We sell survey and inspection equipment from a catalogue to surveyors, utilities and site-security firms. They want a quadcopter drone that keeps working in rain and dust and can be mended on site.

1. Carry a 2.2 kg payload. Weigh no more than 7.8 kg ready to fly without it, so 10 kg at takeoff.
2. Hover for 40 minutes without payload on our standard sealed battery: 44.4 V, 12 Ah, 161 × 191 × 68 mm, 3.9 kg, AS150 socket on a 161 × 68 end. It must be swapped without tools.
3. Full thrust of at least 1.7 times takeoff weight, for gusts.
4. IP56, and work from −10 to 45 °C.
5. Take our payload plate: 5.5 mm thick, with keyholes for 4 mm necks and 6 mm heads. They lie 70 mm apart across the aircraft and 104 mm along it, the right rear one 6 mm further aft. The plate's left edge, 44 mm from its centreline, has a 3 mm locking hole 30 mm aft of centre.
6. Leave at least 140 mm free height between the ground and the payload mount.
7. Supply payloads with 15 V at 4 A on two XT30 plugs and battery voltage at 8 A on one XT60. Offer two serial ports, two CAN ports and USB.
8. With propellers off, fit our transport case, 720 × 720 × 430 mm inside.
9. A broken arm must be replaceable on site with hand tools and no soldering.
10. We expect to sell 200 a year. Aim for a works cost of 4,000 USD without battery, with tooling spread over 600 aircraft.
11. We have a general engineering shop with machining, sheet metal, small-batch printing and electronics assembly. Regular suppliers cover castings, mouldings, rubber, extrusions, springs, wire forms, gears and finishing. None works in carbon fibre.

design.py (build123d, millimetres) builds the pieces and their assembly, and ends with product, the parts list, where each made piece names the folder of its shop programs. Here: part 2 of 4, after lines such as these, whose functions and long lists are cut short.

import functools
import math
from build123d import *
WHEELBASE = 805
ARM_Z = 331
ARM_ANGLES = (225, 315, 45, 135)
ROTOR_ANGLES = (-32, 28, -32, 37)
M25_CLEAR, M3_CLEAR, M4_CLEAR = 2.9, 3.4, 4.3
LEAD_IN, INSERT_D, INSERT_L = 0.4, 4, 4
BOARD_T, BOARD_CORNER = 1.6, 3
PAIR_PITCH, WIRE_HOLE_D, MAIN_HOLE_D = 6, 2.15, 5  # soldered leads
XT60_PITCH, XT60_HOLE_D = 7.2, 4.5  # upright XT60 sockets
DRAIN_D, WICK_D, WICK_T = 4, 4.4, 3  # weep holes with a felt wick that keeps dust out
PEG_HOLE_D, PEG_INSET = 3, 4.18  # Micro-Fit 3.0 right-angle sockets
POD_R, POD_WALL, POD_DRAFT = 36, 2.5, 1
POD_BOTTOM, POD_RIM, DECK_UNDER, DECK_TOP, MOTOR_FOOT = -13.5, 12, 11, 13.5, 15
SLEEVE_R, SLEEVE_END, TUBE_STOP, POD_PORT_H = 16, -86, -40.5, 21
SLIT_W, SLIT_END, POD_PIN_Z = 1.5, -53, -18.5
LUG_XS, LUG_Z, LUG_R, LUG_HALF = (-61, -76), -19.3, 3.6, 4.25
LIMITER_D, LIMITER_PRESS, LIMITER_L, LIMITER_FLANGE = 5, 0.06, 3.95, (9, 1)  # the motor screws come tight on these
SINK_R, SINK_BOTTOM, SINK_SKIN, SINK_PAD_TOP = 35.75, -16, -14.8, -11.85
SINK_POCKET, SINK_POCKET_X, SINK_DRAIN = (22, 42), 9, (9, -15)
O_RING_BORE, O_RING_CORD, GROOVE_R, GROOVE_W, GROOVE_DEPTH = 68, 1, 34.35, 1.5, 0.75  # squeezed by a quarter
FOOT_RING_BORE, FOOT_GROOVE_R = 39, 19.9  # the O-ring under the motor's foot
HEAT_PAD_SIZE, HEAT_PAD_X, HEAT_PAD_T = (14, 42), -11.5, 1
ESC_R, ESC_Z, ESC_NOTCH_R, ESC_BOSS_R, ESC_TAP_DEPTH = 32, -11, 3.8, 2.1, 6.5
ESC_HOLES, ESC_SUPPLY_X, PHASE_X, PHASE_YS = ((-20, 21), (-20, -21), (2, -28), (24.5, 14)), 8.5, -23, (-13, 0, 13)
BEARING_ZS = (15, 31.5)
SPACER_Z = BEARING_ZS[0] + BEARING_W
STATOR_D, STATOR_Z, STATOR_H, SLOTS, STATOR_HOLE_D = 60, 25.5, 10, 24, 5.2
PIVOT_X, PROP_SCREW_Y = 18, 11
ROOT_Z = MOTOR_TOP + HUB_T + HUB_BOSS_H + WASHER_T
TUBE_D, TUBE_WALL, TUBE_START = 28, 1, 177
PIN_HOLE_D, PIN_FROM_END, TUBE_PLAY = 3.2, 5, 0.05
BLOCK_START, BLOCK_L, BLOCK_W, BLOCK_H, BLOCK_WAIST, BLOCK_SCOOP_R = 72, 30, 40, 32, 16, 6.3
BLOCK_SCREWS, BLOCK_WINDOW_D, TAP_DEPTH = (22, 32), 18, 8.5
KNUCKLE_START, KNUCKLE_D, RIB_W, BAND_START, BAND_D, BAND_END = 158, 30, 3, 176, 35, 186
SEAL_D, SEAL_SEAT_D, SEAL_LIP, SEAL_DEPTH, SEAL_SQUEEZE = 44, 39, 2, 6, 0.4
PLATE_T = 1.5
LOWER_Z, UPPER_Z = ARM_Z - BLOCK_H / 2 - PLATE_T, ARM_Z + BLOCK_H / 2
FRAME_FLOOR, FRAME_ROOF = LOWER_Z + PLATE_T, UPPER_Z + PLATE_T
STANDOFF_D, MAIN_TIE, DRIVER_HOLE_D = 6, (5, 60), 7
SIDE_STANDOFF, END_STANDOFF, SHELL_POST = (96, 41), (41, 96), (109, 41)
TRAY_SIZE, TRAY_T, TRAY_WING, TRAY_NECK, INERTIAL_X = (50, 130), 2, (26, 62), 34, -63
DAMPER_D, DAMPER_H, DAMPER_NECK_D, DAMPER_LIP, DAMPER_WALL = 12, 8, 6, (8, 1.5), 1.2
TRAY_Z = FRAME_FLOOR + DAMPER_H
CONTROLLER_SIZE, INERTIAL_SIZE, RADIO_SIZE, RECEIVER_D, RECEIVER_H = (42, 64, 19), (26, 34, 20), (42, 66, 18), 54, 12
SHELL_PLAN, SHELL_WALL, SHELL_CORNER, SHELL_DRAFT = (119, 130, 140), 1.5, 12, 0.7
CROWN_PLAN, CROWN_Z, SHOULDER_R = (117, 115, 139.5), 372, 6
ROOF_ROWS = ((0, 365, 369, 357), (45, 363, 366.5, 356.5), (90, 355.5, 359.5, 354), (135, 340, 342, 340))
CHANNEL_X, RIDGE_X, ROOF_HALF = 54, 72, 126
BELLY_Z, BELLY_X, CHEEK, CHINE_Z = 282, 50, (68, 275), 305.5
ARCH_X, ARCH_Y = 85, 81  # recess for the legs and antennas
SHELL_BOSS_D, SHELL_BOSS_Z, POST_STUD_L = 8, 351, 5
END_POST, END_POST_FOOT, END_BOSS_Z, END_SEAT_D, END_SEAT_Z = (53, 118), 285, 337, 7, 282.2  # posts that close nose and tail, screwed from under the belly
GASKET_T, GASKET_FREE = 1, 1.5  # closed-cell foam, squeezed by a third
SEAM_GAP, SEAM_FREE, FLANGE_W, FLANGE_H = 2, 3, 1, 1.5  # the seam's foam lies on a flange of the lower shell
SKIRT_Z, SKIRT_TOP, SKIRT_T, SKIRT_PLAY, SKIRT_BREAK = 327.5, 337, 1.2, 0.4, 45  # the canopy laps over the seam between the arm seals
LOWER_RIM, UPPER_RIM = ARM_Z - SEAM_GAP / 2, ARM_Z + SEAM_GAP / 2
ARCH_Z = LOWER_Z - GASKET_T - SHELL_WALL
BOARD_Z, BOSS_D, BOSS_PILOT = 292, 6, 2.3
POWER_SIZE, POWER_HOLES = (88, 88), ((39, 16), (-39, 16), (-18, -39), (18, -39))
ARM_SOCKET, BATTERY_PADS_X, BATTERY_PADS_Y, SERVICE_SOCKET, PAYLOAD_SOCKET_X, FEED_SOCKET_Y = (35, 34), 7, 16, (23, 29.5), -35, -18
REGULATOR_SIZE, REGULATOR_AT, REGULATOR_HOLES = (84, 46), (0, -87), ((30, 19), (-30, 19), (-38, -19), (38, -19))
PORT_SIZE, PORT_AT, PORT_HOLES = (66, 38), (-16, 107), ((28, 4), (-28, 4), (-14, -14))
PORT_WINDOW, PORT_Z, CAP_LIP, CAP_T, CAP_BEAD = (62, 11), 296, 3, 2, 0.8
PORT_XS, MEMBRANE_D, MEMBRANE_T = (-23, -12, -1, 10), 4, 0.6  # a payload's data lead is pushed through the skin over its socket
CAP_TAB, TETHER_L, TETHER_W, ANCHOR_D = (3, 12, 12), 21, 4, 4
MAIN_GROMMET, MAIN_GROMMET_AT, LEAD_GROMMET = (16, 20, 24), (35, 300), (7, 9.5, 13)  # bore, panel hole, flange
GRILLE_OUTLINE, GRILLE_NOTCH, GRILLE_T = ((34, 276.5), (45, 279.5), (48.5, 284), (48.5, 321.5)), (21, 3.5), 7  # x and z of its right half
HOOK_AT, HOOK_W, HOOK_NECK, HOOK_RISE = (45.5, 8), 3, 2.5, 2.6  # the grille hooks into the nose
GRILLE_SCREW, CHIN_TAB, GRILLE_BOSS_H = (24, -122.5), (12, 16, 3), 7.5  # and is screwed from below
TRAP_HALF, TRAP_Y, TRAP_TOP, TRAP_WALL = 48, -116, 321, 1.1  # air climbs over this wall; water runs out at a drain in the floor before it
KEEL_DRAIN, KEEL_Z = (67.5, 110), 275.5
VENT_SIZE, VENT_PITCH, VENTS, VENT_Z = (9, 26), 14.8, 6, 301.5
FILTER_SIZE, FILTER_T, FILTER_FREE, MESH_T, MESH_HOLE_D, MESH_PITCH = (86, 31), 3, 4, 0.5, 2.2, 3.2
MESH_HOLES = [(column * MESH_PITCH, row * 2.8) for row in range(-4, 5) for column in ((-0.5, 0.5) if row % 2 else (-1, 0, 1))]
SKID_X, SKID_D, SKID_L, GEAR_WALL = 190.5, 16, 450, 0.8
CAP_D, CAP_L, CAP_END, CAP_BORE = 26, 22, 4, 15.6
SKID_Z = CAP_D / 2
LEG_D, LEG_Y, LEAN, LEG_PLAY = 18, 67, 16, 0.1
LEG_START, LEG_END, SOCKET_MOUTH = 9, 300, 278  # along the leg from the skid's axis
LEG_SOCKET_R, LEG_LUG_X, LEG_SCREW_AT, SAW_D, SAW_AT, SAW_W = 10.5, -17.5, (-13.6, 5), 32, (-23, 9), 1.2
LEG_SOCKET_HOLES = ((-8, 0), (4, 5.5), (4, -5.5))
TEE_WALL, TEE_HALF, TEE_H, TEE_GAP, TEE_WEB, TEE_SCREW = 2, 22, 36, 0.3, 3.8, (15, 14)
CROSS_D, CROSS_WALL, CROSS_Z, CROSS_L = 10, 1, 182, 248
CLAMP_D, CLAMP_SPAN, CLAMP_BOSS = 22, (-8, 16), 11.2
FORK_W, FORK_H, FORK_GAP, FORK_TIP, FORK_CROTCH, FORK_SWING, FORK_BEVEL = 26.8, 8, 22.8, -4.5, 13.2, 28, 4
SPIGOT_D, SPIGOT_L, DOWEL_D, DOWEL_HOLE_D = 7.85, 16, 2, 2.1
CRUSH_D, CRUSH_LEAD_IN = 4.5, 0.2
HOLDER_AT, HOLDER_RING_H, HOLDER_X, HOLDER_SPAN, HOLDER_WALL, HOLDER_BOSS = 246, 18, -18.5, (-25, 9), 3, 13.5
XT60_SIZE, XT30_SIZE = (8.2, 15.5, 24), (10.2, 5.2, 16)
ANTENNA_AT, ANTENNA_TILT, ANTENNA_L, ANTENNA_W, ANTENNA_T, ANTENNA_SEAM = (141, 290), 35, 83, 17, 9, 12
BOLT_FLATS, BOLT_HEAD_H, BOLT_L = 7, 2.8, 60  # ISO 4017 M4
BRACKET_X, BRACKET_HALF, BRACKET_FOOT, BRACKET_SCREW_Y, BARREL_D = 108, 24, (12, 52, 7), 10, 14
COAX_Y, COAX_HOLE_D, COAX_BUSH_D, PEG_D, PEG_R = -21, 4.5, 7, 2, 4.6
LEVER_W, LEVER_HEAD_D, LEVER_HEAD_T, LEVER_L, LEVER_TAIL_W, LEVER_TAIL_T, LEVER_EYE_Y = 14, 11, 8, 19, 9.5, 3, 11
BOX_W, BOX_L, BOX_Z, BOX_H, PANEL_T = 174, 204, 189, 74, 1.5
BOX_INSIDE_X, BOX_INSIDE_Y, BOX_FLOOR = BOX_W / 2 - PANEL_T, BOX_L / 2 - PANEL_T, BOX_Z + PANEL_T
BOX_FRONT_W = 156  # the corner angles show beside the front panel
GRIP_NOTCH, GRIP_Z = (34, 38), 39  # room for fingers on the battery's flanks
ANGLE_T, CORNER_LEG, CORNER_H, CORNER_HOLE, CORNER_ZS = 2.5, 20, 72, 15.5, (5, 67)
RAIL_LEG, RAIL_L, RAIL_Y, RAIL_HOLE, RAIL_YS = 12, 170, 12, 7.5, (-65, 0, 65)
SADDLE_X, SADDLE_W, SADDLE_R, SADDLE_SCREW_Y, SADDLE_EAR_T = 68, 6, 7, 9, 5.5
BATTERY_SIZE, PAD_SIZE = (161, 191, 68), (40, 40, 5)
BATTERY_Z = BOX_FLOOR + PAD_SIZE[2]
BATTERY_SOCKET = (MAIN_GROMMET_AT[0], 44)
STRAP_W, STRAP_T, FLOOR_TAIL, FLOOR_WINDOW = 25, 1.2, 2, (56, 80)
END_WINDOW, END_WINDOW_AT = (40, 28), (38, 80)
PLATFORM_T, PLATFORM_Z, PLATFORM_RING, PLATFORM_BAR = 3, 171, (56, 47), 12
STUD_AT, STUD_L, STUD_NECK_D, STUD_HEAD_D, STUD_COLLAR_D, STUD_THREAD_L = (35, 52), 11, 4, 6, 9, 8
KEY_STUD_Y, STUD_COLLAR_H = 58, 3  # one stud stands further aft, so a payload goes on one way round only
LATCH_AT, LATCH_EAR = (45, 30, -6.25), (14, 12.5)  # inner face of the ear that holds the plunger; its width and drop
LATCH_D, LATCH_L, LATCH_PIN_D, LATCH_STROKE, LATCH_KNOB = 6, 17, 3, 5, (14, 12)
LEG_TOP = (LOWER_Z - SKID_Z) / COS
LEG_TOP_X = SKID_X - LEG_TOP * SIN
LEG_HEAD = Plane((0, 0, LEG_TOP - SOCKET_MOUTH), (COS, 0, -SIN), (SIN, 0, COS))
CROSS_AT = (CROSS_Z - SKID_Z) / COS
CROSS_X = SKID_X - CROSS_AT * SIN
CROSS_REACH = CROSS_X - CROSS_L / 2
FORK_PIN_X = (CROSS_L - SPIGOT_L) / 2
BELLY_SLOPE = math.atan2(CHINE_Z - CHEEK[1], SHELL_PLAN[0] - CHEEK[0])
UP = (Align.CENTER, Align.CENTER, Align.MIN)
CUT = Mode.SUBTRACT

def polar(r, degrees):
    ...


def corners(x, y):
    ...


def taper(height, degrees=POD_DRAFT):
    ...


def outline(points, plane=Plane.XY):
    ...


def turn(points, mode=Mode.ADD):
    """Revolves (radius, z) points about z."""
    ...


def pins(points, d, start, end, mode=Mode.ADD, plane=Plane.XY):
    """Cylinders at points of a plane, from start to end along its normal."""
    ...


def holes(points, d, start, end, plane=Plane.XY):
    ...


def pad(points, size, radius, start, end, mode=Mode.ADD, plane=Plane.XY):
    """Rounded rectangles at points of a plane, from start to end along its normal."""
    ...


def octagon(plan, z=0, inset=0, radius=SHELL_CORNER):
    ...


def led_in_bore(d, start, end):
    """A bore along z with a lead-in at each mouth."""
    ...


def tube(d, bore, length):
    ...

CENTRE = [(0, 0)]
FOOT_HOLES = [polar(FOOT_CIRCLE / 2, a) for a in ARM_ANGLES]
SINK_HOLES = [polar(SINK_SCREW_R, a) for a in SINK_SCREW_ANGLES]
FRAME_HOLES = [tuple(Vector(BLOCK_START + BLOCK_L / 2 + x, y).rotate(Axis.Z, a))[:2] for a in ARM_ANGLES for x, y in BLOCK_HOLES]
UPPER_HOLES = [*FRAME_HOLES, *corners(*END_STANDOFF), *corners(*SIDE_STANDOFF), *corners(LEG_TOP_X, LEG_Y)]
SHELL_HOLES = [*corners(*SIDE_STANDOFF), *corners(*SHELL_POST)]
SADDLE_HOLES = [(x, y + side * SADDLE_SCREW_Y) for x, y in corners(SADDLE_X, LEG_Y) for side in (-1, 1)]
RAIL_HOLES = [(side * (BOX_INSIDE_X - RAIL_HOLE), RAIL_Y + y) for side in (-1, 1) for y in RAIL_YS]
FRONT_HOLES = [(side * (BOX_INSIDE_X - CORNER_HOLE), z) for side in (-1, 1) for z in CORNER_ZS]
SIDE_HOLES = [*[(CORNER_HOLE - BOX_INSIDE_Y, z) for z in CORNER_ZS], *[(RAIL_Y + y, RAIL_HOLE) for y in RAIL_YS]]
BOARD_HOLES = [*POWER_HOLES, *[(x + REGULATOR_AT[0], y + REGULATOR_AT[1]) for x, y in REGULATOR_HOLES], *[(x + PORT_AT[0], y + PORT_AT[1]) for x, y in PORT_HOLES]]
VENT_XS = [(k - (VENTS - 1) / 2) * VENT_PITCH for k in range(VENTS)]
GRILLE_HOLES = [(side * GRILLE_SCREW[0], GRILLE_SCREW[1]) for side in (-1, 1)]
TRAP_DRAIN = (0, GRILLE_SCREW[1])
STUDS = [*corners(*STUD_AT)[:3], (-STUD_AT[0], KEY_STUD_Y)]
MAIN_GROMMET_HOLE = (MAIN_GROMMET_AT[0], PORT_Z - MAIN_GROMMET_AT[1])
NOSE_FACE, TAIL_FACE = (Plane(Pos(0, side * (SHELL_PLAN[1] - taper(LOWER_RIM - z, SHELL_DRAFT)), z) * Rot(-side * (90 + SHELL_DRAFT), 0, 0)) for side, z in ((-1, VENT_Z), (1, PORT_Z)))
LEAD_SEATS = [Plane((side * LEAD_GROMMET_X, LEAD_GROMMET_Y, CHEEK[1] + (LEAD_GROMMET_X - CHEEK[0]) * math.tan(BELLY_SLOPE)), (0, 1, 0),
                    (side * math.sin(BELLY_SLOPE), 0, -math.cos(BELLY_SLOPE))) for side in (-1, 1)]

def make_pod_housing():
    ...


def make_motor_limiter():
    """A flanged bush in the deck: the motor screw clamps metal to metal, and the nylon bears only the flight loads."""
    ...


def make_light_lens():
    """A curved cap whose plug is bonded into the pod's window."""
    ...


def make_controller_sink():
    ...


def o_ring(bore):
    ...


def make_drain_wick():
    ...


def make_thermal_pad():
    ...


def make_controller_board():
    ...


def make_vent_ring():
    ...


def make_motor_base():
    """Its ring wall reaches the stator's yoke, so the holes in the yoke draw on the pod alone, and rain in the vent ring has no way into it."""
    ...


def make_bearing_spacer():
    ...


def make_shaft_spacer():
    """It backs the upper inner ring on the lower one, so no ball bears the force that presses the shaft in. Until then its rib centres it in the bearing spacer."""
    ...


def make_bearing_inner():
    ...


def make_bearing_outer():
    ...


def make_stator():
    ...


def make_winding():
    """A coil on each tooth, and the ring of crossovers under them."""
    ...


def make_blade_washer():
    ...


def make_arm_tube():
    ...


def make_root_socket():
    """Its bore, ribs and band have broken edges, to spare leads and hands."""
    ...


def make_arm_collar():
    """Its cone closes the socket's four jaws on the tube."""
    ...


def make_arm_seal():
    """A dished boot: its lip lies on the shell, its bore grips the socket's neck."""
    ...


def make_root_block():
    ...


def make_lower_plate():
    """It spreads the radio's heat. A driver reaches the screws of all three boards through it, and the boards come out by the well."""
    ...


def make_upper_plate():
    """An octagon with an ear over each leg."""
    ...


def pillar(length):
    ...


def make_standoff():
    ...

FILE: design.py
def make_tray_damper():
    """A hollow ball whose two necks button into plate and tray."""
    (lip_d, lip_t), top = DAMPER_LIP, DAMPER_H + TRAY_T
    with BuildPart() as damper:
        with Locations((0, 0, DAMPER_H / 2)):
            Sphere(DAMPER_D / 2)
            Cylinder(DAMPER_D, DAMPER_H, mode=Mode.INTERSECT)
        pins(CENTRE, DAMPER_NECK_D, -PLATE_T, top)
        turn([(0, top), (lip_d / 2, top), (DAMPER_NECK_D / 2, top + lip_t), (0, top + lip_t)])
        turn([(0, -PLATE_T), (lip_d / 2, -PLATE_T), (DAMPER_NECK_D / 2, -PLATE_T - lip_t), (0, -PLATE_T - lip_t)])
        with Locations((0, 0, DAMPER_H / 2)):
            Sphere(DAMPER_D / 2 - DAMPER_WALL, -36, 36, mode=CUT)
        holes(CENTRE, DAMPER_NECK_D - 2 * DAMPER_WALL, -PLATE_T - lip_t, top + lip_t)
    return damper.part


def bare_board(size, points, *more):
    with BuildPart() as board:
        pad(CENTRE, size, BOARD_CORNER, 0, BOARD_T)
        for places, d in ((points, 3.2), *more):
            holes(places, d, 0, BOARD_T)
    return board.part


def make_distribution_board():
    arm_pins = [(x, y + side * XT60_PITCH / 2) for x, y in corners(*ARM_SOCKET) for side in (-1, 1)]
    return bare_board(POWER_SIZE, POWER_HOLES, (arm_pins, XT60_HOLE_D), (corners(BATTERY_PADS_X, BATTERY_PADS_Y)[2:], MAIN_HOLE_D),
                      ([(PAYLOAD_SOCKET_X, y) for y in (-2.5, 2.5)], 1.9), ([(PEG_INSET - POWER_SIZE[0] / 2, FEED_SOCKET_Y)], PEG_HOLE_D))


def make_regulator_board():
    x = REGULATOR_SIZE[0] / 2 - PEG_INSET
    return bare_board(REGULATOR_SIZE, REGULATOR_HOLES, ([(-x, 0), (x, -2.15), (x, -6.85)], PEG_HOLE_D))


def make_port_board():
    return bare_board(PORT_SIZE, PORT_HOLES)


def module(size):
    """The case of a bought unit."""
    with BuildPart() as case:
        pad(CENTRE, size[:2], 3, 0, size[2])
        chamfer(case.edges().group_by(Axis.Z)[-1], 1.2)
    return case.part


def make_satellite_receiver():
    with BuildPart() as puck:
        Cylinder(RECEIVER_D / 2, RECEIVER_H, align=UP)
        fillet(puck.edges().group_by(Axis.Z)[-1], 4)
    return puck.part


# ---- Shell
def roof_section(y, channel, ridge, shoulder, inset):
    fall = ridge - shoulder
    half = [(18, channel), (36, channel), (CHANNEL_X - 6, channel), (CHANNEL_X + 1, channel + 0.1 * (ridge - channel)), (RIDGE_X - 8, channel + 0.7 * (ridge - channel)),
            (RIDGE_X, ridge), (RIDGE_X + 14, ridge - 0.17 * fall), (RIDGE_X + 34, ridge - 0.55 * fall), (ROOF_HALF, shoulder)]
    top = [(x, z - inset) for x, z in [*[(-x, z) for x, z in half[::-1]], (0, channel), *half]]
    with BuildSketch(Plane.XZ.offset(-y)) as section:
        with BuildLine():
            Spline(*top)
            Polyline(top[-1], (ROOF_HALF, CHINE_Z), (-ROOF_HALF, CHINE_Z), top[0])
        make_face()
    return section.sketch


@functools.cache
def canopy(inset):
    """The body above the arms: leaning walls, a crowned roof with two ridges, round shoulders."""
    rows = [*[(-y, *rest) for y, *rest in ROOF_ROWS[:0:-1]], *ROOF_ROWS]
    with BuildPart() as body:
        loft([octagon(SHELL_PLAN, UPPER_RIM, inset), octagon(CROWN_PLAN, CROWN_Z, inset)], ruled=True)
        loft([roof_section(*row, inset) for row in rows], mode=Mode.INTERSECT)
        fillet(body.faces().sort_by(Axis.Z)[-1].edges(), SHOULDER_R - inset)
    return body.part


@functools.cache
def belly(inset):
    """The body below the arms: a keel at each cheek, and an arch on each side for the landing gear."""
    wide, depth = SHELL_PLAN[0] + 5, LOWER_RIM - CHEEK[1] + 1
    drop = inset / math.cos(BELLY_SLOPE)
    half = [(BELLY_X, BELLY_Z + inset), (CHEEK[0], CHEEK[1] + drop), (wide, CHINE_Z + 5 * math.tan(BELLY_SLOPE) + drop), (wide, ARM_Z)]
    with BuildPart() as body:
        loft([octagon(SHELL_PLAN, LOWER_RIM - depth, inset + taper(depth, SHELL_DRAFT)), octagon(SHELL_PLAN, LOWER_RIM, inset)], ruled=True)
        with BuildSketch(Plane.XZ) as section:
            Polygon(*half, *[(-x, z) for x, z in half[::-1]], align=None)
            fillet(section.vertices().group_by(Axis.Y)[0], 5 - inset)
        extrude(amount=SHELL_PLAN[1] + 1, both=True, mode=Mode.INTERSECT)
        with BuildSketch(Plane.XY.offset(ARCH_Z + inset - depth)):
            with Locations((wide, 0), (-wide, 0)):
                RectangleRounded(2 * (wide - ARCH_X + inset), 2 * (ARCH_Y + inset), 4 + inset)
        extrude(amount=depth, taper=SHELL_DRAFT, mode=CUT)
    return body.part


@functools.cache
def seal_seats():
    with BuildPart() as seats:
        for a in ARM_ANGLES:
            pins(CENTRE, SEAL_SEAT_D, SHELL_PLAN[2] - SEAL_DEPTH, 2 * SHELL_PLAN[2], plane=Plane((0, 0, ARM_Z), (0, 0, 1), (*polar(1, a), 0)))
    return seats.part


@functools.cache
def canopy_room():
    """The hollow of the upper shell, round eight bosses for inserts."""
    with BuildPart() as room:
        add(canopy(SHELL_WALL))
        for post, z in ((SHELL_POST, SHELL_BOSS_Z), (END_POST, END_BOSS_Z)):
            with BuildPart(mode=Mode.PRIVATE) as boss:
                turn([(INSERT_D / 2, z), (SHELL_BOSS_D / 2, z), (SHELL_BOSS_D / 2 + taper(CROWN_Z - z, SHELL_DRAFT), CROWN_Z), (INSERT_D / 2, CROWN_Z)])
            with Locations(*corners(*post)):
                add(boss.part, mode=CUT)
    return room.part


def seam_breaks(z):
    """Where flange and skirt give way to the lips of the arm seals."""
    with BuildSketch(Plane.XY.offset(z)) as breaks:
        with PolarLocations(SHELL_PLAN[2], 4, 45):
            Rectangle(2 * SEAL_DEPTH, SKIRT_BREAK)
    return breaks.sketch


@functools.cache
def canopy_skirt():
    """It grows out of the canopy's wall, seats the gasket and hangs down outside the lower shell's flange."""
    share, lap = (SKIRT_TOP - UPPER_RIM) / (CROWN_Z - UPPER_RIM), FLANGE_W + SKIRT_PLAY
    top = [low + share * (high - low) for low, high in zip(SHELL_PLAN, CROWN_PLAN)]
    with BuildPart() as skirt:
        loft([octagon(SHELL_PLAN, SKIRT_Z, -lap - SKIRT_T - 0.1), octagon(SHELL_PLAN, UPPER_RIM + 0.5, -lap - SKIRT_T), octagon(top, SKIRT_TOP, 0.3)], ruled=True)
        loft([octagon(SHELL_PLAN, SKIRT_Z, -lap - 0.1), octagon(SHELL_PLAN, UPPER_RIM, -lap)], ruled=True, mode=CUT)
        loft([octagon(SHELL_PLAN, UPPER_RIM, SHELL_WALL / 2), octagon(top, SKIRT_TOP, SHELL_WALL / 2)], ruled=True, mode=CUT)
        extrude(seam_breaks(SKIRT_Z), SKIRT_TOP - SKIRT_Z, taper=-POD_DRAFT, mode=CUT)
    return skirt.part


@functools.cache
def belly_flange():
    with BuildPart() as flange:
        extrude(octagon(SHELL_PLAN, LOWER_RIM, -FLANGE_W), -FLANGE_H)
        extrude(octagon(SHELL_PLAN, LOWER_RIM, SHELL_WALL / 2), -FLANGE_H, mode=CUT)
        extrude(seam_breaks(LOWER_RIM), -FLANGE_H, mode=CUT)
    return flange.part


def water_trap():
    """A wall on three sides behind the intake window."""
    with BuildPart() as wall:
        for grow, draft, mode in ((TRAP_WALL, -0.55, Mode.ADD), (0, 0.55, CUT)):
            with BuildSketch(Plane.XY.offset(TRAP_TOP)):
                with Locations((0, -SHELL_PLAN[1])):
                    RectangleRounded(2 * (TRAP_HALF + grow), 2 * (SHELL_PLAN[1] + TRAP_Y + grow), 2 + grow)
            extrude(amount=BELLY_Z - TRAP_TOP, taper=draft, mode=mode)
    return wall.part


@functools.cache
def belly_room():
    """The hollow of the lower shell, round the water trap and the bosses for boards, end posts, grille and arch gaskets."""
    height = BOARD_Z - BELLY_Z
    with BuildPart() as room:
        add(belly(SHELL_WALL))
        with Locations(*[(x, y, BELLY_Z) for x, y in BOARD_HOLES]):
            Cone(BOSS_D / 2 + taper(height), BOSS_D / 2, height, align=UP, mode=CUT)
        with Locations(*[(x, y, ARCH_Z) for x, y in SHELL_HOLES]):
            Cone(SHELL_BOSS_D / 2, SHELL_BOSS_D / 2 - 0.2, LOWER_Z - ARCH_Z, align=UP, mode=CUT)
        pins(BOARD_HOLES, BOSS_PILOT, BELLY_Z + SHELL_WALL, BOARD_Z)
        add(water_trap(), mode=CUT)
        with Locations(*[(x, y, CHEEK[1]) for x, y in corners(*END_POST)]):
            Cone(END_SEAT_D / 2 + SHELL_WALL, END_SEAT_D / 2 + SHELL_WALL - 0.4, END_POST_FOOT - CHEEK[1], align=UP, mode=CUT)
        with Locations(*[(x, y, BELLY_Z) for x, y in GRILLE_HOLES]):
            Cone(SHELL_BOSS_D / 2 + 0.2, SHELL_BOSS_D / 2, GRILLE_BOSS_H, align=UP, mode=CUT)
    return room.part


def make_upper_shell():
    with BuildPart() as shell:
        add(canopy(0))
        add(canopy_skirt())
        add(canopy_room(), mode=CUT)
        add(seal_seats(), mode=CUT)
    return shell.part


def studded_post(length):
    with BuildPart() as post:
        turn([(0, 0), (STANDOFF_D / 2, 0), (STANDOFF_D / 2, length), (1.5, length), (1.5, length + POST_STUD_L - LEAD_IN), (1.5 - LEAD_IN, length + POST_STUD_L), (0, length + POST_STUD_L)])
        holes(CENTRE, 3, 0, TAP_DEPTH)
    return post.part


def make_shell_post():
    return studded_post(SHELL_BOSS_Z - FRAME_FLOOR)


def make_end_post():
    return studded_post(END_BOSS_Z - END_POST_FOOT)


def belly_openings():
    """Seats of the end posts' screws, holes for the grille's inserts, and drains."""
    with BuildPart() as openings:
        pins(corners(*END_POST), END_SEAT_D, CHEEK[1], END_SEAT_Z)
        pins(corners(*END_POST), M3_CLEAR + 0.4, BELLY_Z, END_POST_FOOT)
        pins(GRILLE_HOLES, INSERT_D, CHEEK[1], BELLY_Z + GRILLE_BOSS_H - SHELL_WALL)
        pins([*corners(*KEEL_DRAIN), TRAP_DRAIN], DRAIN_D, CHEEK[1], BELLY_Z + 2 * SHELL_WALL)
    return openings.part


def arch_openings():
    """The arches' roofs lie under the lower plate; sockets, brackets and screws reach through them."""
    roof = (ARCH_Z, ARCH_Z + SHELL_WALL)
    with BuildPart() as openings:
        pad(corners(LEG_TOP_X + 0.5, LEG_Y), (2 * LEG_SOCKET_R + 2, 2 * LEG_SOCKET_R + 0.8), LEG_SOCKET_R, *roof)
        pad(corners(LEG_TOP_X + LEG_LUG_X / 2, LEG_Y), (2.4 - LEG_LUG_X, 2 * LUG_HALF + 3), 1, *roof)
        pad([(BRACKET_X, 0), (-BRACKET_X, 0)], [s + 0.8 for s in BRACKET_FOOT[:2]], 2, *roof)
        pins(SHELL_HOLES, M3_CLEAR + 0.4, ARCH_Z, LOWER_Z)
    return openings.part


def nose_openings():
    with BuildPart() as openings:
        pad(CENTRE, [s - 4 for s in FILTER_SIZE], 2, -1.5 * SHELL_WALL, 1, plane=NOSE_FACE)
        pad([(side * HOOK_AT[0], HOOK_AT[1] + (HOOK_NECK - HOOK_RISE) / 2) for side in (-1, 1)], (HOOK_W + 0.6, HOOK_NECK + HOOK_RISE + 0.6), 0.3, -2 * SHELL_WALL, 1, plane=NOSE_FACE)
    return openings.part


def tail_openings():
    with BuildPart() as openings:
        pad([(PORT_AT[0], 0)], PORT_WINDOW, 2, -2 * SHELL_WALL, 1, plane=TAIL_FACE)
        pins([MAIN_GROMMET_HOLE], MAIN_GROMMET[1], -2 * SHELL_WALL, 1, plane=TAIL_FACE)
        pins([(PORT_AT[0], -TETHER_L)], ANCHOR_D, -2 * SHELL_WALL, 1, plane=TAIL_FACE)
    return openings.part


def make_lower_shell():
    with BuildPart() as shell:
        add(belly(0))
        add(belly_flange())
        for hollow in (belly_room(), seal_seats(), belly_openings(), arch_openings(), nose_openings(), tail_openings()):
            add(hollow, mode=CUT)
        for plane in LEAD_SEATS:
            holes(CENTRE, LEAD_GROMMET[1], -2, 1, plane)
    return shell.part


def gasket(pick):
    """The stretch of the shell's seam between two arm seals; its ends reach in behind their lips."""
    flange, wall, inside = (octagon(SHELL_PLAN, inset=inset) for inset in (-FLANGE_W, 0, SHELL_WALL + 0.5))
    breaks = seam_breaks(0)
    with BuildSketch() as strips:
        add(flange)
        add(breaks, mode=CUT)
        add(wall)
        add(inside, mode=CUT)
        with PolarLocations(SHELL_PLAN[2], 4, 45):
            Rectangle(2 * SEAL_DEPTH, SEAL_SEAT_D, mode=CUT)
    with BuildPart() as strip:
        extrude(strips.faces().sort_by(pick)[-1], SEAM_FREE)
    return strip.part


def make_side_gasket():
    return gasket(Axis.X)


def make_end_gasket():
    return gasket(Axis.Y)


def make_arch_gasket():
    """It lies between an arch's roof and the lower plate, and hugs the shell's wall, the leg sockets and the antenna bracket."""
    inside, socket = octagon(SHELL_PLAN, inset=SHELL_WALL + 0.1), leg_socket_outline()
    with BuildPart() as sheet:
        with BuildSketch():
            add(inside)
            with Locations((SHELL_PLAN[0], 0)):
                RectangleRounded(2 * (SHELL_PLAN[0] - ARCH_X + SHELL_WALL), 2 * (ARCH_Y + SHELL_WALL), 4 + SHELL_WALL, mode=Mode.INTERSECT)
            with Locations(*corners(LEG_TOP_X, LEG_Y)[1:3]):
                add(socket, mode=CUT)
            with Locations((BRACKET_X, 0)):
                RectangleRounded(*[s - 0.4 for s in BRACKET_FOOT[:2]], 2, mode=CUT)
        extrude(amount=GASKET_FREE)
        holes(SHELL_HOLES, SHELL_BOSS_D, 0, GASKET_FREE)
    return sheet.part


def make_intake_grille():
    """Its back is z = 0, and y runs upward from the middle of the vents. With two screws out of its chin it drops off its hooks, and the filter is free."""
    half = [(x, z - VENT_Z) for x, z in GRILLE_OUTLINE]
    under_belly, behind, (hook_x, low) = Plane(NOSE_FACE.location.inverse() * Pos(0, 0, BELLY_Z)), -SHELL_WALL - 0.1, HOOK_AT
    neck, tip = low + HOOK_NECK, low + HOOK_NECK + HOOK_RISE
    with BuildPart() as grille:
        with BuildSketch() as front:
            Polygon(*half, *[(-x, y) for x, y in half[::-1]], align=None)
            fillet(front.vertices(), 4)
        extrude(amount=GRILLE_T)
        chamfer(grille.edges().group_by(Axis.Z)[-1], 1.5)
        pad([(0, half[0][1])], (GRILLE_NOTCH[0], 2 * GRILLE_NOTCH[1]), 2, 0, GRILLE_T, CUT)
        pad(CENTRE, [s + 0.4 for s in FILTER_SIZE], 1, 0, FILTER_T + MESH_T, CUT)
        pad([(x, 0) for x in VENT_XS], VENT_SIZE, 1.5, 0, GRILLE_T, CUT)
        pad([((k - VENTS / 2) * VENT_PITCH, 2) for k in range(VENTS + 1)], (2, VENT_SIZE[1] - 4), 0.8, GRILLE_T - 1.5, GRILLE_T, CUT)
        for x in (-hook_x, hook_x):
            hook = [(low, 0), (neck, 0), (neck, behind), (tip - 1, behind), (tip, behind - 0.6), (tip, behind - 2), (low, behind - 2)]
            extrude(outline(hook, Plane.YZ.offset(x)), HOOK_W / 2, both=True)
        pad([(x, y - 2) for x, y in GRILLE_HOLES], CHIN_TAB[:2], 2, -CHIN_TAB[2], 0, plane=under_belly)
        holes(GRILLE_HOLES, M3_CLEAR, -CHIN_TAB[2], 0, under_belly)
    return grille.part


def make_intake_mesh():
    with BuildPart() as mesh:
        pad(CENTRE, FILTER_SIZE, 1.5, 0, MESH_T)
        holes([(x + u, v) for x in VENT_XS for u, v in MESH_HOLES], MESH_HOLE_D, 0, MESH_T)
    return mesh.part


def make_intake_filter():
    """The grille squeezes its rim by a quarter against the shell."""
    with BuildPart() as foam:
        pad(CENTRE, FILTER_SIZE, 1.5, 0, FILTER_FREE)
    return foam.part


def make_port_cap():
    """Its bead snaps behind the shell's wall; a tab peels it off, and it hangs on its tether. y runs downward."""
    flange, plug = ([s + 2 * grow for s in PORT_WINDOW] for grow in (CAP_LIP, 0.2))
    anchor, back = [(0, -TETHER_L)], -SHELL_WALL - 1.5
    with BuildPart() as cap:
        pad(CENTRE, [s + 2 * CAP_BEAD for s in PORT_WINDOW], 2 + CAP_BEAD, back, -SHELL_WALL)
        pins(anchor, ANCHOR_D + 2 * CAP_BEAD, back, -SHELL_WALL)
        chamfer(cap.edges().group_by(Axis.Z)[0], 1)
        pad(CENTRE, plug, 2.2, -SHELL_WALL, 0)
        pad(CENTRE, [s - 3 for s in PORT_WINDOW], 1, back, 0, CUT)
        pad(CENTRE, flange, 2.5, 0, CAP_T)
        pad([((CAP_TAB[0] - flange[0]) / 2, 0)], CAP_TAB[:2], 1, CAP_T, CAP_T + CAP_TAB[2])
        holes([(x, 1) for x in PORT_XS], MEMBRANE_D, MEMBRANE_T, CAP_T)
        pad([(0, -(TETHER_L + PORT_WINDOW[1] / 2) / 2)], (TETHER_W, TETHER_L - PORT_WINDOW[1] / 2), 0, 0, CAP_T - 0.5)
        pins(anchor, 2 * ANCHOR_D, 0, CAP_T)
        pins(anchor, ANCHOR_D + 0.2, -SHELL_WALL, 0)
    return cap.part


def grommet(bore, hole, flange):
    """The panel's outer face is z = 0."""
    with BuildPart() as ring:
        pins(CENTRE, flange, -SHELL_WALL - 1.5, 1.5)
        chamfer(ring.edges().filter_by(GeomType.CIRCLE), 0.7)
        turn([(hole / 2, 0), (flange, 0), (flange, -SHELL_WALL), (hole / 2, -SHELL_WALL)], CUT)
        Hole(bore / 2)
    return ring.part


# ---- Landing gear: z runs up the leg, +x outward
def make_leg():
    with BuildPart() as leg:
        add(tube(LEG_D, LEG_D - 2 * GEAR_WALL, LEG_END - LEG_START))
        holes([(0, CROSS_AT - LEG_START)], CRUSH_D, -LEG_D, LEG_D, Plane.XZ)
    return leg.part


def make_skid():
    with BuildPart() as skid:
        add(tube(SKID_D, SKID_D - 2 * GEAR_WALL, SKID_L))
        holes([(0, SKID_L / 2 - LEG_Y), (0, SKID_L / 2 + LEG_Y)], PIN_HOLE_D, -SKID_D, SKID_D, Plane.YZ)
    return skid.part


def make_cross_tube():
    """Four holes in one line place and clock the forks and the saddles."""
    with BuildPart() as cross:
        add(tube(CROSS_D, CROSS_D - 2 * CROSS_WALL, CROSS_L))
        holes([(0, CROSS_L / 2 + side * x) for x in (SADDLE_X, FORK_PIN_X) for side in (-1, 1)], DOWEL_HOLE_D, -CROSS_D, CROSS_D, Plane.XZ)
    return cross.part


def leg_socket_outline():
    with BuildSketch() as plan:
        Circle(LEG_SOCKET_R)
        Rectangle(-LEG_LUG_X, 2 * LUG_HALF, align=(Align.MAX, Align.CENTER))
        fillet(plan.vertices().group_by(Axis.X)[1], 4.2)
        fillet(plan.vertices().group_by(Axis.X)[0], 1)
    return plan.sketch


def make_leg_socket():
    """The mouth is z = 0; the slanted head lies flat under the lower plate."""
    bore = (LEG_D + LEG_PLAY) / 2
    with BuildPart() as socket:
        extrude(leg_socket_outline(), LEG_TOP - SOCKET_MOUTH + 10)
        split(bisect_by=LEG_HEAD, keep=Keep.BOTTOM)
        turn([(0, 0), (bore + LEAD_IN, 0), (bore, LEAD_IN), (bore, LEG_END - SOCKET_MOUTH), (0, LEG_END - SOCKET_MOUTH)], CUT)
        with BuildSketch(Plane.XZ):
            SlotCenterPoint((SAW_AT[0], 0), SAW_AT, SAW_D)
        extrude(amount=SAW_W / 2, both=True, mode=CUT)
        holes([LEG_SCREW_AT], 6, LUG_HALF - 0.25, LEG_SOCKET_R, Plane.XZ)
        holes([LEG_SCREW_AT], M3_CLEAR, 0, LEG_SOCKET_R, Plane.XZ)
        holes([LEG_SCREW_AT], 3, -LEG_SOCKET_R, 0, Plane.XZ)
        holes(LEG_SOCKET_HOLES, 3, -TAP_DEPTH, 0, LEG_HEAD)
    return socket.part


def make_tee_half():
    """The skid lies along x and the leg along y; two of these are screwed face to face, each with a pip in the skid."""
    with BuildPart() as tee:
        pins(CENTRE, SKID_D + 2 * TEE_WALL, -TEE_HALF, TEE_HALF, plane=Plane.YZ)
        pins(CENTRE, LEG_D + 2 * TEE_WALL, -TEE_H, 0, plane=Plane.XZ)
        Sphere(LEG_D / 2 + TEE_WALL, rotation=(90, 0, 0))
        with BuildSketch() as web:
            Polygon((TEE_HALF - 1, 0), (TEE_HALF - 1, TEE_SCREW[1] + 3), (LEG_D / 2, TEE_H - 3), (-LEG_D / 2, TEE_H - 3), (1 - TEE_HALF, TEE_SCREW[1] + 3), (1 - TEE_HALF, 0), align=None)
            fillet(web.vertices().group_by(Axis.Y)[1], 5)
        extrude(amount=TEE_WEB, taper=2)
        with BuildSketch(Plane.XY.offset(TEE_GAP)):
            Rectangle(2 * TEE_HALF, 2 * TEE_H)
        extrude(amount=LEG_D, taper=POD_DRAFT, mode=Mode.INTERSECT)
        holes(CENTRE, SKID_D, -TEE_HALF, TEE_HALF, Plane.YZ)
        holes(CENTRE, LEG_D, -TEE_H, 0, Plane.XZ)
        Sphere(LEG_D / 2, rotation=(90, 0, 0), mode=CUT)
        pins(CENTRE, PIN_HOLE_D - 0.3, SKID_D / 2 - 1.5, LEG_D / 2 + 0.5)
        holes([TEE_SCREW, (-TEE_SCREW[0], TEE_SCREW[1])], M3_CLEAR, 0, TEE_WEB)
    return tee.part

def make_skid_cap():
    """The tube's end is z = 0."""
    r = CAP_D / 2
    with BuildPart() as cap:
        turn([(0, -CAP_END), (r - 4, -CAP_END), (r - 2.5, -1.5), (r - 1, -1), (r, 1), (r, CAP_L - CAP_END - 6), (r - 3, CAP_L - CAP_END), (SKID_D / 2 + LEAD_IN, CAP_L - CAP_END),
              (CAP_BORE / 2, CAP_L - CAP_END - 1), (CAP_BORE / 2, 0), (0, 0)])
    return cap.part


def make_cross_clamp():
    """A sleeve bonded on the leg over its cross hole; its two bosses turn the leg square to the fork."""
    with BuildPart() as clamp:
        pins(CENTRE, CLAMP_D, *CLAMP_SPAN)
        chamfer(clamp.edges().filter_by(GeomType.CIRCLE), 0.6)
        pins(CENTRE, 9, -CLAMP_BOSS, CLAMP_BOSS, plane=Plane.XZ)
        led_in_bore(LEG_D + 0.2, *CLAMP_SPAN)
        holes(CENTRE, CRUSH_D + 0.1, -CLAMP_BOSS, CLAMP_BOSS, Plane.XZ)
    return clamp.part


def make_cross_fork():
    """It carries a cross tube's end to the leg's cross bolt, metal to metal; z runs inward from the bolt."""
    r, end = SPIGOT_D / 2, CROSS_REACH + SPIGOT_L
    with BuildPart() as fork:
        turn([(0, FORK_TIP), (FORK_SWING / 2, FORK_TIP), (FORK_SWING / 2, CROSS_REACH - FORK_BEVEL), (FORK_SWING / 2 - FORK_BEVEL, CROSS_REACH), (r, CROSS_REACH),
              (r, end - LEAD_IN), (r - LEAD_IN, end), (0, end)])
        pad(CENTRE, (FORK_H, FORK_W), 0, FORK_TIP, end, Mode.INTERSECT)
        pad(CENTRE, (FORK_H, FORK_GAP), 0, FORK_TIP, FORK_CROTCH, CUT)
        holes(CENTRE, CRUSH_D, -FORK_W, FORK_W, Plane.XZ)
        holes([(0, CROSS_X - FORK_PIN_X)], DOWEL_HOLE_D, -FORK_W, FORK_W, Plane.XZ)
    return fork.part


def make_crush_sleeve():
    """The cross bolt comes tight on this, and not on the fork or the thin leg."""
    with BuildPart() as sleeve:
        pins(CENTRE, CRUSH_D - 0.1, 0, FORK_W)
        chamfer(sleeve.edges().filter_by(GeomType.CIRCLE), CRUSH_LEAD_IN)
        Hole(PIN_HOLE_D / 2)
    return sleeve.part


def plug_holder(size):
    """A ring on the leg with two cheeks and a band round the payload plugs."""
    low, high = HOLDER_SPAN
    with BuildPart() as holder:
        pins(CENTRE, CLAMP_D, -HOLDER_RING_H / 2, HOLDER_RING_H / 2)
        pad(CENTRE, (2 * HOLDER_BOSS, 9), 1, -HOLDER_RING_H / 2, HOLDER_RING_H / 2)
        pad([(HOLDER_X, 0)], (size[0] + 2 * HOLDER_WALL, size[1] + 3), 1, low, high)
        pad([(HOLDER_X, 0)], (size[0] + 0.2, size[1] + 0.2), 0, low, high, CUT)
        pad([(HOLDER_X, 0)], (size[0] + 0.2, CLAMP_D), 0, low + 4, high, CUT)
        led_in_bore(LEG_D + 0.2, -HOLDER_RING_H / 2, HOLDER_RING_H / 2)
        holes(CENTRE, INSERT_D, 0, HOLDER_BOSS, Plane.YZ)
    return holder.part


def make_pack_plug_holder():
    return plug_holder(XT60_SIZE)


def make_twin_plug_holder():
    return plug_holder((XT30_SIZE[0], 2 * XT30_SIZE[1]))


def power_socket(size, contacts, d):
    with BuildPart() as body:
        pad(CENTRE, size[:2], 1, 0, size[2])
        holes(contacts, d, 0, 7)
    return body.part


# ---- Antennas: x and z as on the aircraft's +x side
def make_antenna_bracket():
    (x, z), (width, _, height) = ANTENNA_AT, BRACKET_FOOT
    under = LOWER_Z - height
    with BuildPart() as bracket:
        pad([(BRACKET_X, 0)], BRACKET_FOOT[:2], 2, under, LOWER_Z)
        extrude(outline([(BRACKET_X - width / 2, under), (x - 17, z - 6), (x, z - 6), (x, z + 6), (BRACKET_X + width / 2, under + 3)], Plane.XZ), 3, both=True)
        pins([ANTENNA_AT], BARREL_D, -BRACKET_HALF, BRACKET_HALF, plane=Plane.XZ)
        holes([ANTENNA_AT], M4_CLEAR, -BRACKET_HALF, BRACKET_HALF, Plane.XZ)
        peg = polar(PEG_R, ANTENNA_TILT - 90)
        holes([(x + peg[0], z + peg[1])], PEG_D + 0.3, BRACKET_HALF - 3, BRACKET_HALF, Plane.XZ)
        holes([(BRACKET_X, BRACKET_SCREW_Y), (BRACKET_X, -BRACKET_SCREW_Y)], INSERT_D, under, LOWER_Z)
        pins([(BRACKET_X, COAX_Y)], COAX_BUSH_D, LOWER_Z, FRAME_FLOOR + 1)  # lines the plate's hole for the lead
        holes([(BRACKET_X, COAX_Y)], COAX_HOLE_D, under, FRAME_FLOOR + 1)
    return bracket.part


def make_antenna():
    """A flat dipole along x from its eye; a peg sets its angle on the bracket, and a hexagon keeps its bolt from turning."""
    with BuildPart() as antenna:
        pins(CENTRE, ANTENNA_W - 1, 0, ANTENNA_T)
        pad([(ANTENNA_L / 2 - 5, 0)], (ANTENNA_L - 10, ANTENNA_W - 1), 0, 0, ANTENNA_T)
        pad([(ANTENNA_SEAM, 0)], (0.6, ANTENNA_W), 0, 0, ANTENNA_T, CUT)
        pad([(ANTENNA_SEAM, 0)], (0.6, ANTENNA_W - 2), 0, 0.5, ANTENNA_T - 0.5)
        pad([(0, ANTENNA_T / 2)], (ANTENNA_W, ANTENNA_T + 1), 1.5, ANTENNA_L - 24, ANTENNA_L, plane=Plane.YZ)
        pins([(PEG_R, 0)], PEG_D, -2, 0)
        holes(CENTRE, M4_CLEAR, 0, ANTENNA_T)
        with BuildSketch(Plane.XY.offset(ANTENNA_T)):
            RegularPolygon(BOLT_FLATS / 2 + 0.1, 6, major_radius=False)
        extrude(amount=-BOLT_HEAD_H, mode=CUT)
    return antenna.part


def lever_outline():
    with BuildSketch() as plan:
        RectangleRounded(LEVER_W, LEVER_HEAD_D, 2)
        with Locations((0, -LEVER_L / 2)):
            RectangleRounded(LEVER_TAIL_W, LEVER_L, 2)
    return plan.sketch


def make_clamp_lever():
    """A thumb lever that screws onto the antenna's bolt."""
    with BuildPart() as lever:
        extrude(lever_outline(), LEVER_TAIL_T)
        pad(CENTRE, (LEVER_W, LEVER_HEAD_D), 2, 0, LEVER_HEAD_T)
        holes(CENTRE, 4, 0, LEVER_HEAD_T)
        holes([(0, -LEVER_EYE_Y)], M3_CLEAR, 0, LEVER_TAIL_T)
    return lever.part


# ---- Battery box and payload platform
def make_box_floor():
    with BuildPart() as floor:
        pad([(0, FLOOR_TAIL / 2)], (BOX_W, BOX_L + FLOOR_TAIL), 1, 0, PANEL_T)
        pad([(0, side * (BATTERY_SIZE[1] / 2 - 0.5)) for side in (-1, 1)], (STRAP_W + 4, 4.4), 2.1, 0, PANEL_T, CUT)
        pad(CENTRE, FLOOR_WINDOW, 10, 0, PANEL_T, CUT)
        pad(corners(*END_WINDOW_AT), END_WINDOW, 8, 0, PANEL_T, CUT)
        holes([*SADDLE_HOLES, *RAIL_HOLES], M25_CLEAR, 0, PANEL_T)
        holes(STUDS, M3_CLEAR, 0, PANEL_T)
    return floor.part


def make_box_front():
    """y runs up from the floor."""
    with BuildPart() as panel:
        pad([(0, (BOX_H - PANEL_T) / 2)], (BOX_FRONT_W, BOX_H - PANEL_T), 1, 0, PANEL_T)
        holes(FRONT_HOLES, M25_CLEAR, 0, PANEL_T)
    return panel.part


def make_box_side():
    """x runs aft from the aircraft's centre, y up from the floor."""
    with BuildPart() as panel:
        pad([(PANEL_T / 2, (BOX_H - PANEL_T) / 2)], (BOX_L - PANEL_T, BOX_H - PANEL_T), 1, 0, PANEL_T)
        pad([(BOX_L / 2, GRIP_Z)], (2 * GRIP_NOTCH[0], GRIP_NOTCH[1]), 12, 0, PANEL_T, CUT)
        holes(SIDE_HOLES, M25_CLEAR, 0, PANEL_T)
    return panel.part


def angle_bar(leg, length, gauge, stations):
    with BuildPart() as bar:
        extrude(outline([(0, 0), (leg, 0), (leg, ANGLE_T), (ANGLE_T, ANGLE_T), (ANGLE_T, leg), (0, leg)]), length, dir=(0, 0, 1))
        holes([(gauge, z) for z in stations], 2.5, -ANGLE_T, 0, Plane.XZ)
        holes([(gauge, z) for z in stations], 2.5, 0, ANGLE_T, Plane.YZ)
    return bar.part


def make_box_corner():
    return angle_bar(CORNER_LEG, CORNER_H, CORNER_HOLE, CORNER_ZS)


def make_box_rail():
    return angle_bar(RAIL_LEG, RAIL_L, RAIL_HOLE, [RAIL_L / 2 + y for y in RAIL_YS])


def make_box_saddle():
    """A ring pinned on the cross tube, which lies along x, with a flat for the box."""
    top, r, half = BOX_Z - CROSS_Z, CROSS_D / 2 + 0.1, SADDLE_W / 2
    with BuildPart() as saddle:
        pins(CENTRE, 2 * SADDLE_R - 0.4, -half, half, plane=Plane.YZ)
        pad([(0, top - SADDLE_EAR_T / 2)], (2 * SADDLE_SCREW_Y + 6, SADDLE_EAR_T), 1, -half, half, plane=Plane.YZ)
        revolve(outline([(-half, 0), (-half, r + LEAD_IN), (LEAD_IN - half, r), (half - LEAD_IN, r), (half, r + LEAD_IN), (half, 0)]), Axis.X, mode=CUT)
        holes(CENTRE, DOWEL_D + 0.35, -SADDLE_R, SADDLE_R, Plane.XZ)
        holes([(0, SADDLE_SCREW_Y), (0, -SADDLE_SCREW_Y)], 1.7, 0, top)
    return saddle.part


def make_battery_pad():
    with BuildPart() as foam:
        pad(CENTRE, PAD_SIZE[:2], 4, 0, PAD_SIZE[2])
    return foam.part


def make_battery():
    with BuildPart() as pack:
        Box(*BATTERY_SIZE, align=UP)
        fillet(pack.edges(), 4)
        pad([BATTERY_SOCKET], (29, 16), 2, -BATTERY_SIZE[1] / 2 - 3, -BATTERY_SIZE[1] / 2, plane=Plane.XZ)  # AS150 socket
    return pack.part


def make_battery_strap():
    """A loop round the battery and the box's floor, with its buckle on the battery's rear face, in the open."""
    top = BATTERY_Z + BATTERY_SIZE[2]
    inside, middle = (BATTERY_SIZE[1], top - BOX_Z), [(0, (top + BOX_Z) / 2)]
    with BuildPart() as strap:
        pad(middle, [s + 2 * STRAP_T for s in inside], 2 + STRAP_T, -STRAP_W / 2, STRAP_W / 2, plane=Plane.YZ)
        pad(middle, inside, 2, -STRAP_W / 2, STRAP_W / 2, CUT, Plane.YZ)
        pad([(0, BATTERY_Z + 16)], (STRAP_W + 5, 12), 2, -BATTERY_SIZE[1] / 2 - 3, -BATTERY_SIZE[1] / 2, plane=Plane.XZ)
    return strap.part


def platform_outline():
    with BuildSketch() as plan:
        Circle(PLATFORM_RING[0])
        Circle(PLATFORM_RING[1], mode=CUT)
        Rectangle(2 * STUD_AT[0], 4 * STUD_AT[1], mode=Mode.INTERSECT)
        for (x, front), (_, rear) in zip(STUDS[:2], STUDS[:1:-1]):
            SlotCenterPoint((x, (front + rear) / 2), (x, rear), PLATFORM_BAR)
        inner = STUD_AT[0] - PLATFORM_BAR / 2
        fillet([v for v in plan.vertices() if abs(abs(v.X) - inner) < 0.01 and abs(v.Y) < STUD_AT[1] - 1], 2.2)
        with Locations(*STUDS):
            Circle(M3_CLEAR / 2, mode=CUT)
    return plan.sketch


def make_payload_platform():
    """A ring for the gimbal's body between two bars that carry the studs, with an ear bent down for the latch."""
    (x, y, z), (width, drop), t = LATCH_AT, LATCH_EAR, PLATFORM_T
    with BuildPart() as platform:
        extrude(platform_outline(), t, dir=(0, 0, 1))
        with BuildSketch(Plane.XZ.offset(-y)) as ear:
            Polygon((STUD_AT[0], 0), (x, 0), (x, -drop), (x + t, -drop), (x + t, t), (STUD_AT[0], t), align=None)
            fillet(ear.vertices().sort_by_distance((x + t, t))[0], 2 * t)
            fillet(ear.vertices().sort_by_distance((x, 0))[0], t)
        extrude(amount=width / 2, both=True)
        holes([(y, z)], LATCH_D, x, x + t, Plane.YZ)
    return platform.part


def make_platform_spacer():
    return pillar(BOX_Z - PLATFORM_Z - PLATFORM_T)


def make_payload_stud():
    """A payload's 5.5 mm keyhole plate slides onto four of these, and the plunger latches it."""
    neck, head, collar = STUD_NECK_D / 2, STUD_HEAD_D / 2, STUD_COLLAR_D / 2
    with BuildPart() as stud:
        turn([(0, -STUD_L), (head, -STUD_L), (head, 2 - STUD_L), (neck, 2 - STUD_L), (neck, -STUD_COLLAR_H), (collar, -STUD_COLLAR_H), (collar, 0),
              (1.5, 0), (1.5, STUD_THREAD_L - LEAD_IN), (1.5 - LEAD_IN, STUD_THREAD_L), (0, STUD_THREAD_L)])
    return stud.part


def make_latch_plunger():
    return tube(LATCH_D, LATCH_PIN_D + 0.1, LATCH_L)


def make_latch_pin():
    """The plunger's spring holds it in a hole in the edge of the payload's plate; a pull on its knob lets the payload go."""
    r, knob, top = LATCH_PIN_D / 2, LATCH_KNOB[0] / 2, LATCH_L + LATCH_KNOB[1]
    with BuildPart() as pin:
        turn([(0, -LATCH_STROKE), (r - LEAD_IN, -LATCH_STROKE), (r, LEAD_IN - LATCH_STROKE), (r, LATCH_L), (LATCH_D / 2 + 0.5, LATCH_L), (LATCH_D / 2 + 0.5, top - 6),
              (knob, top - 3), (knob, top - 1), (knob - 1, top), (0, top)])
    return pin.part


# ---- Standard parts
def screw(d, length, head, key):
    with BuildPart() as part:
        turn([(0, -length), (0.38 * d, -length), (d / 2, 0.12 * d - length), (d / 2, 0), *head, (0, head[-1][1])])
        with BuildSketch(Plane.XY.offset(head[-1][1])):
            RegularPolygon(key / 2, 6, major_radius=False)
        extrude(amount=-0.55 * max(head[-1][1], d / 2), mode=CUT)
    return part.part


@functools.cache
def cap_screw(d, length):
    r, key = {2: (1.9, 1.5), 2.5: (2.25, 2), 3: (2.75, 2.5), 4: (3.5, 3)}[d]
    return screw(d, length, [(r, 0), (r, 0.9 * d), (0.9 * r, d)], key)


@functools.cache
def button_screw(d, length):
    r, height, key = {2.5: (2.35, 1.4, 1.5), 3: (2.85, 1.65, 1.9), 4: (3.8, 2.2, 2.5)}[d]
    return screw(d, length, [(r, 0), (r, 0.15 * height), (0.91 * r, 0.4 * height), (0.41 * r, height)], key)


@functools.cache
def tapping_screw(d, length):
    r, height = {2.2: (2.1, 1.8), 2.9: (2.75, 2.4)}[d]
    with BuildPart() as part:
        turn([(0, -length), (0.1 * d, -length), (d / 2, 0.8 * d - length), (d / 2, 0), (r, 0), (r, 0.58 * height), (0.66 * r, height), (0, height)])
        for size in ((r, 0.6), (0.6, r)):
            pad(CENTRE, size, 0, height / 2, height, CUT)
    return part.part


def make_set_screw():
    with BuildPart() as part:
        turn([(0, -5), (1.15, -5), (1.5, -4.65), (1.5, 0), (0, 0)])
        with BuildSketch():
            RegularPolygon(0.75, 6, major_radius=False)
        extrude(amount=-2, mode=CUT)
    return part.part


def make_antenna_bolt():
    with BuildPart() as bolt:
        turn([(0, -BOLT_L), (1.5, -BOLT_L), (2, 0.5 - BOLT_L), (2, 0), (0, 0)])
        with BuildSketch():
            RegularPolygon(BOLT_FLATS / 2, 6, major_radius=False)
        extrude(amount=BOLT_HEAD_H)
    return bolt.part


def dowel(length):
    with BuildPart() as pin:
        pins(CENTRE, DOWEL_D, 0, length)
        chamfer(pin.edges().filter_by(GeomType.CIRCLE), 0.2)
    return pin.part


def make_insert():
    with BuildPart() as insert:
        pins(CENTRE, INSERT_D, -INSERT_L, 0)
        Hole(1.5)
    return insert.part


def hex_nut(d):
    flats, height = {3: (5.5, 2.4), 6: (10, 3)}[d]
    with BuildPart() as nut:
        with BuildSketch():
            RegularPolygon(flats / 2, 6, major_radius=False)
            Circle(d / 2, mode=CUT)
        extrude(amount=height)
    return nut.part


# ---- Places
FLIP, FORE, AFT, SIDEWAYS = Rot(180, 0, 0), Rot(90, 0, 0), Rot(-90, 0, 0), Rot(0, 90, 0)
ARMS = [Pos(0, 0, ARM_Z) * Rot(0, 0, a) for a in ARM_ANGLES]
ALONG = [arm * SIDEWAYS for arm in ARMS]
BLOCKS = [arm * Pos(BLOCK_START + BLOCK_L / 2, 0, 0) for arm in ARMS]
PODS = [arm * Pos(WHEELBASE / 2, 0, 0) for arm in ARMS]
ROTORS = [Pos(pod.position) * Rot(0, 0, a) for pod, a in zip(PODS, ROTOR_ANGLES)]
ROOTS = [rotor * Rot(0, 0, a) * Pos(PIVOT_X, 0, ROOT_Z) for rotor in ROTORS for a in (0, 180)]
SIDES = [Rot(0, 0, 0), Rot(0, 0, 180)]
LEGS = [side * Pos(SKID_X, y, SKID_Z) * Rot(0, -LEAN, 0) for side in SIDES for y in (-LEG_Y, LEG_Y)]
TEES = [leg * half * Plane.YZ.location for leg in LEGS for half in SIDES]
CROSS_BOLTS = [Pos((leg * Pos(0, 0, CROSS_AT)).position) * FORE for leg in LEGS]
TWIN_HOLDER, PACK_HOLDER = (LEGS[k] * Pos(0, 0, HOLDER_AT) for k in (0, 3))
ANTENNAS = [side * Pos(ANTENNA_AT[0], -BRACKET_HALF, ANTENNA_AT[1]) * FORE * Rot(0, 0, ANTENNA_TILT - 90) for side in SIDES]
NOSE, TAIL = NOSE_FACE.location, TAIL_FACE.location
BOX_FRONT = Pos(0, -BOX_INSIDE_Y, BOX_FLOOR) * FORE
BOX_SIDES = [Pos(x, 0, BOX_FLOOR) * Plane.YZ.location for x in (BOX_INSIDE_X, -BOX_W / 2)]
CONTROLLER_Z = TRAY_Z + TRAY_T
LATCH = Pos(0, 0, PLATFORM_Z) * Pos(*LATCH_AT) * SIDEWAYS


def at(place, x=0, y=0, z=0):
    return [round(v, 2) for v in (place * Pos(x, y, z)).position]


def way(place, x=0, y=0, z=0):
    return [round(v, 5) for v in (place * Pos(x, y, z)).position - place.position]


def copies(piece, places, z=0, points=CENTRE, turned=Rot(0, 0, 0)):
    """The piece at each point of each place."""
    return [place * Pos(x, y, z) * turned * piece for place in places for x, y in points]


def named(name, count, k=0):
    """The names of the k-th set of so many copies."""
    return [f"{name}-{k * count + n + 1}" for n in range(count)]


def put(names, source=None, travel=40, **more):
    return {"put": [names] if isinstance(names, str) else names, **({"from": source, "travel": travel} if source else {}), **more}


if __name__ == "__main__":
    BODY = SIDES[:1]
    insert, nut, washer, foam, wick = make_insert(), hex_nut(3), make_blade_washer(), make_battery_pad(), make_drain_wick()
    assembly = Compound(children=[
        Pos(0, 0, LOWER_Z) * make_lower_plate(),  # Lower plate
        Pos(0, 0, UPPER_Z) * make_upper_plate(),  # Upper plate
        *copies(make_standoff(), BODY, FRAME_FLOOR, corners(*SIDE_STANDOFF) + corners(*END_STANDOFF)),  # Standoff
        *copies(make_root_block(), BLOCKS),  # Root block
        *copies(button_screw(3, 8), BODY, LOWER_Z, FRAME_HOLES + corners(*END_STANDOFF), FLIP),  # Lower plate screw, thread lock
        *copies(button_screw(3, 8), BODY, ARCH_Z, corners(*SIDE_STANDOFF), FLIP),  # Shell screw, nylon patch
        *copies(button_screw(3, 8), BODY, FRAME_ROOF, UPPER_HOLES),  # Upper plate screw, thread lock

        *copies(make_root_socket(), ALONG),  # Root socket
        *copies(make_arm_seal(), ALONG),  # Arm seal
        *copies(make_arm_collar(), ALONG),  # Arm collar
        *copies(make_arm_tube(), ALONG, TUBE_START),  # Arm tube
        *copies(button_screw(3, 5), BLOCKS, 0, [(0, -BLOCK_WAIST)], FORE),  # Locating screw, thread lock
        *copies(button_screw(3, 5), ARMS, -BAND_D / 2, [(TUBE_START + PIN_FROM_END, 0)], FLIP),  # Locating screw, thread lock
        *copies(button_screw(3, 6), PODS, POD_PIN_Z, [(TUBE_STOP - PIN_FROM_END, 0)], FLIP),  # Pod locating screw, thread lock

        *copies(make_pod_housing(), PODS),  # Pod housing
        *copies(cap_screw(3, 12), PODS, LUG_Z, [(x, LUG_HALF) for x in LUG_XS], AFT),  # Pod clamp screw, thread lock
        *copies(nut, PODS, LUG_Z, [(x, -LUG_HALF) for x in LUG_XS], FORE),  # Pod clamp nut
        *copies(make_light_lens(), PODS),  # Light lens
        *copies(make_vent_ring(), PODS),  # Vent ring
        *copies(make_controller_sink(), PODS),  # Controller sink
        *copies(o_ring(O_RING_BORE), PODS, POD_BOTTOM - GROOVE_DEPTH + O_RING_CORD / 2),  # Pod O-ring
        *copies(o_ring(FOOT_RING_BORE), PODS, MOTOR_FOOT - GROOVE_DEPTH + O_RING_CORD / 2),  # Motor O-ring
        *copies(wick, PODS, SINK_BOTTOM, [SINK_DRAIN]),  # Drain wick
        *copies(cap_screw(2.5, 8), PODS, SINK_BOTTOM, SINK_HOLES, FLIP),  # Sink screw, thread lock
        *copies(make_thermal_pad(), PODS, SINK_PAD_TOP, [(HEAT_PAD_X, 0)]),  # Thermal pad
        *copies(make_controller_board(), PODS, ESC_Z),  # Controller board
        *copies(cap_screw(2, 6), PODS, ESC_Z, ESC_HOLES, FLIP),  # Controller screw, thread lock

        *copies(make_motor_base(), PODS),  # Motor base
        *copies(make_motor_limiter(), PODS, DECK_UNDER, FOOT_HOLES),  # Compression limiter
        *copies(button_screw(3, 10), PODS, DECK_UNDER - LIMITER_FLANGE[1], FOOT_HOLES, FLIP),  # Motor screw, thread lock
        *copies(make_bearing_outer(), [pod * Pos(0, 0, z) for pod in PODS for z in BEARING_ZS]),  # Bearing outer ring
        *copies(make_bearing_inner(), [pod * Pos(0, 0, z) for pod in PODS for z in BEARING_ZS]),  # Bearing inner ring
        *copies(make_bearing_spacer(), PODS, SPACER_Z),  # Bearing spacer
        *copies(make_shaft_spacer(), ROTORS, SPACER_Z),  # Shaft spacer
        *copies(make_stator(), PODS, STATOR_Z),  # Stator
        *copies(make_winding(), PODS, STATOR_Z),  # Stator winding
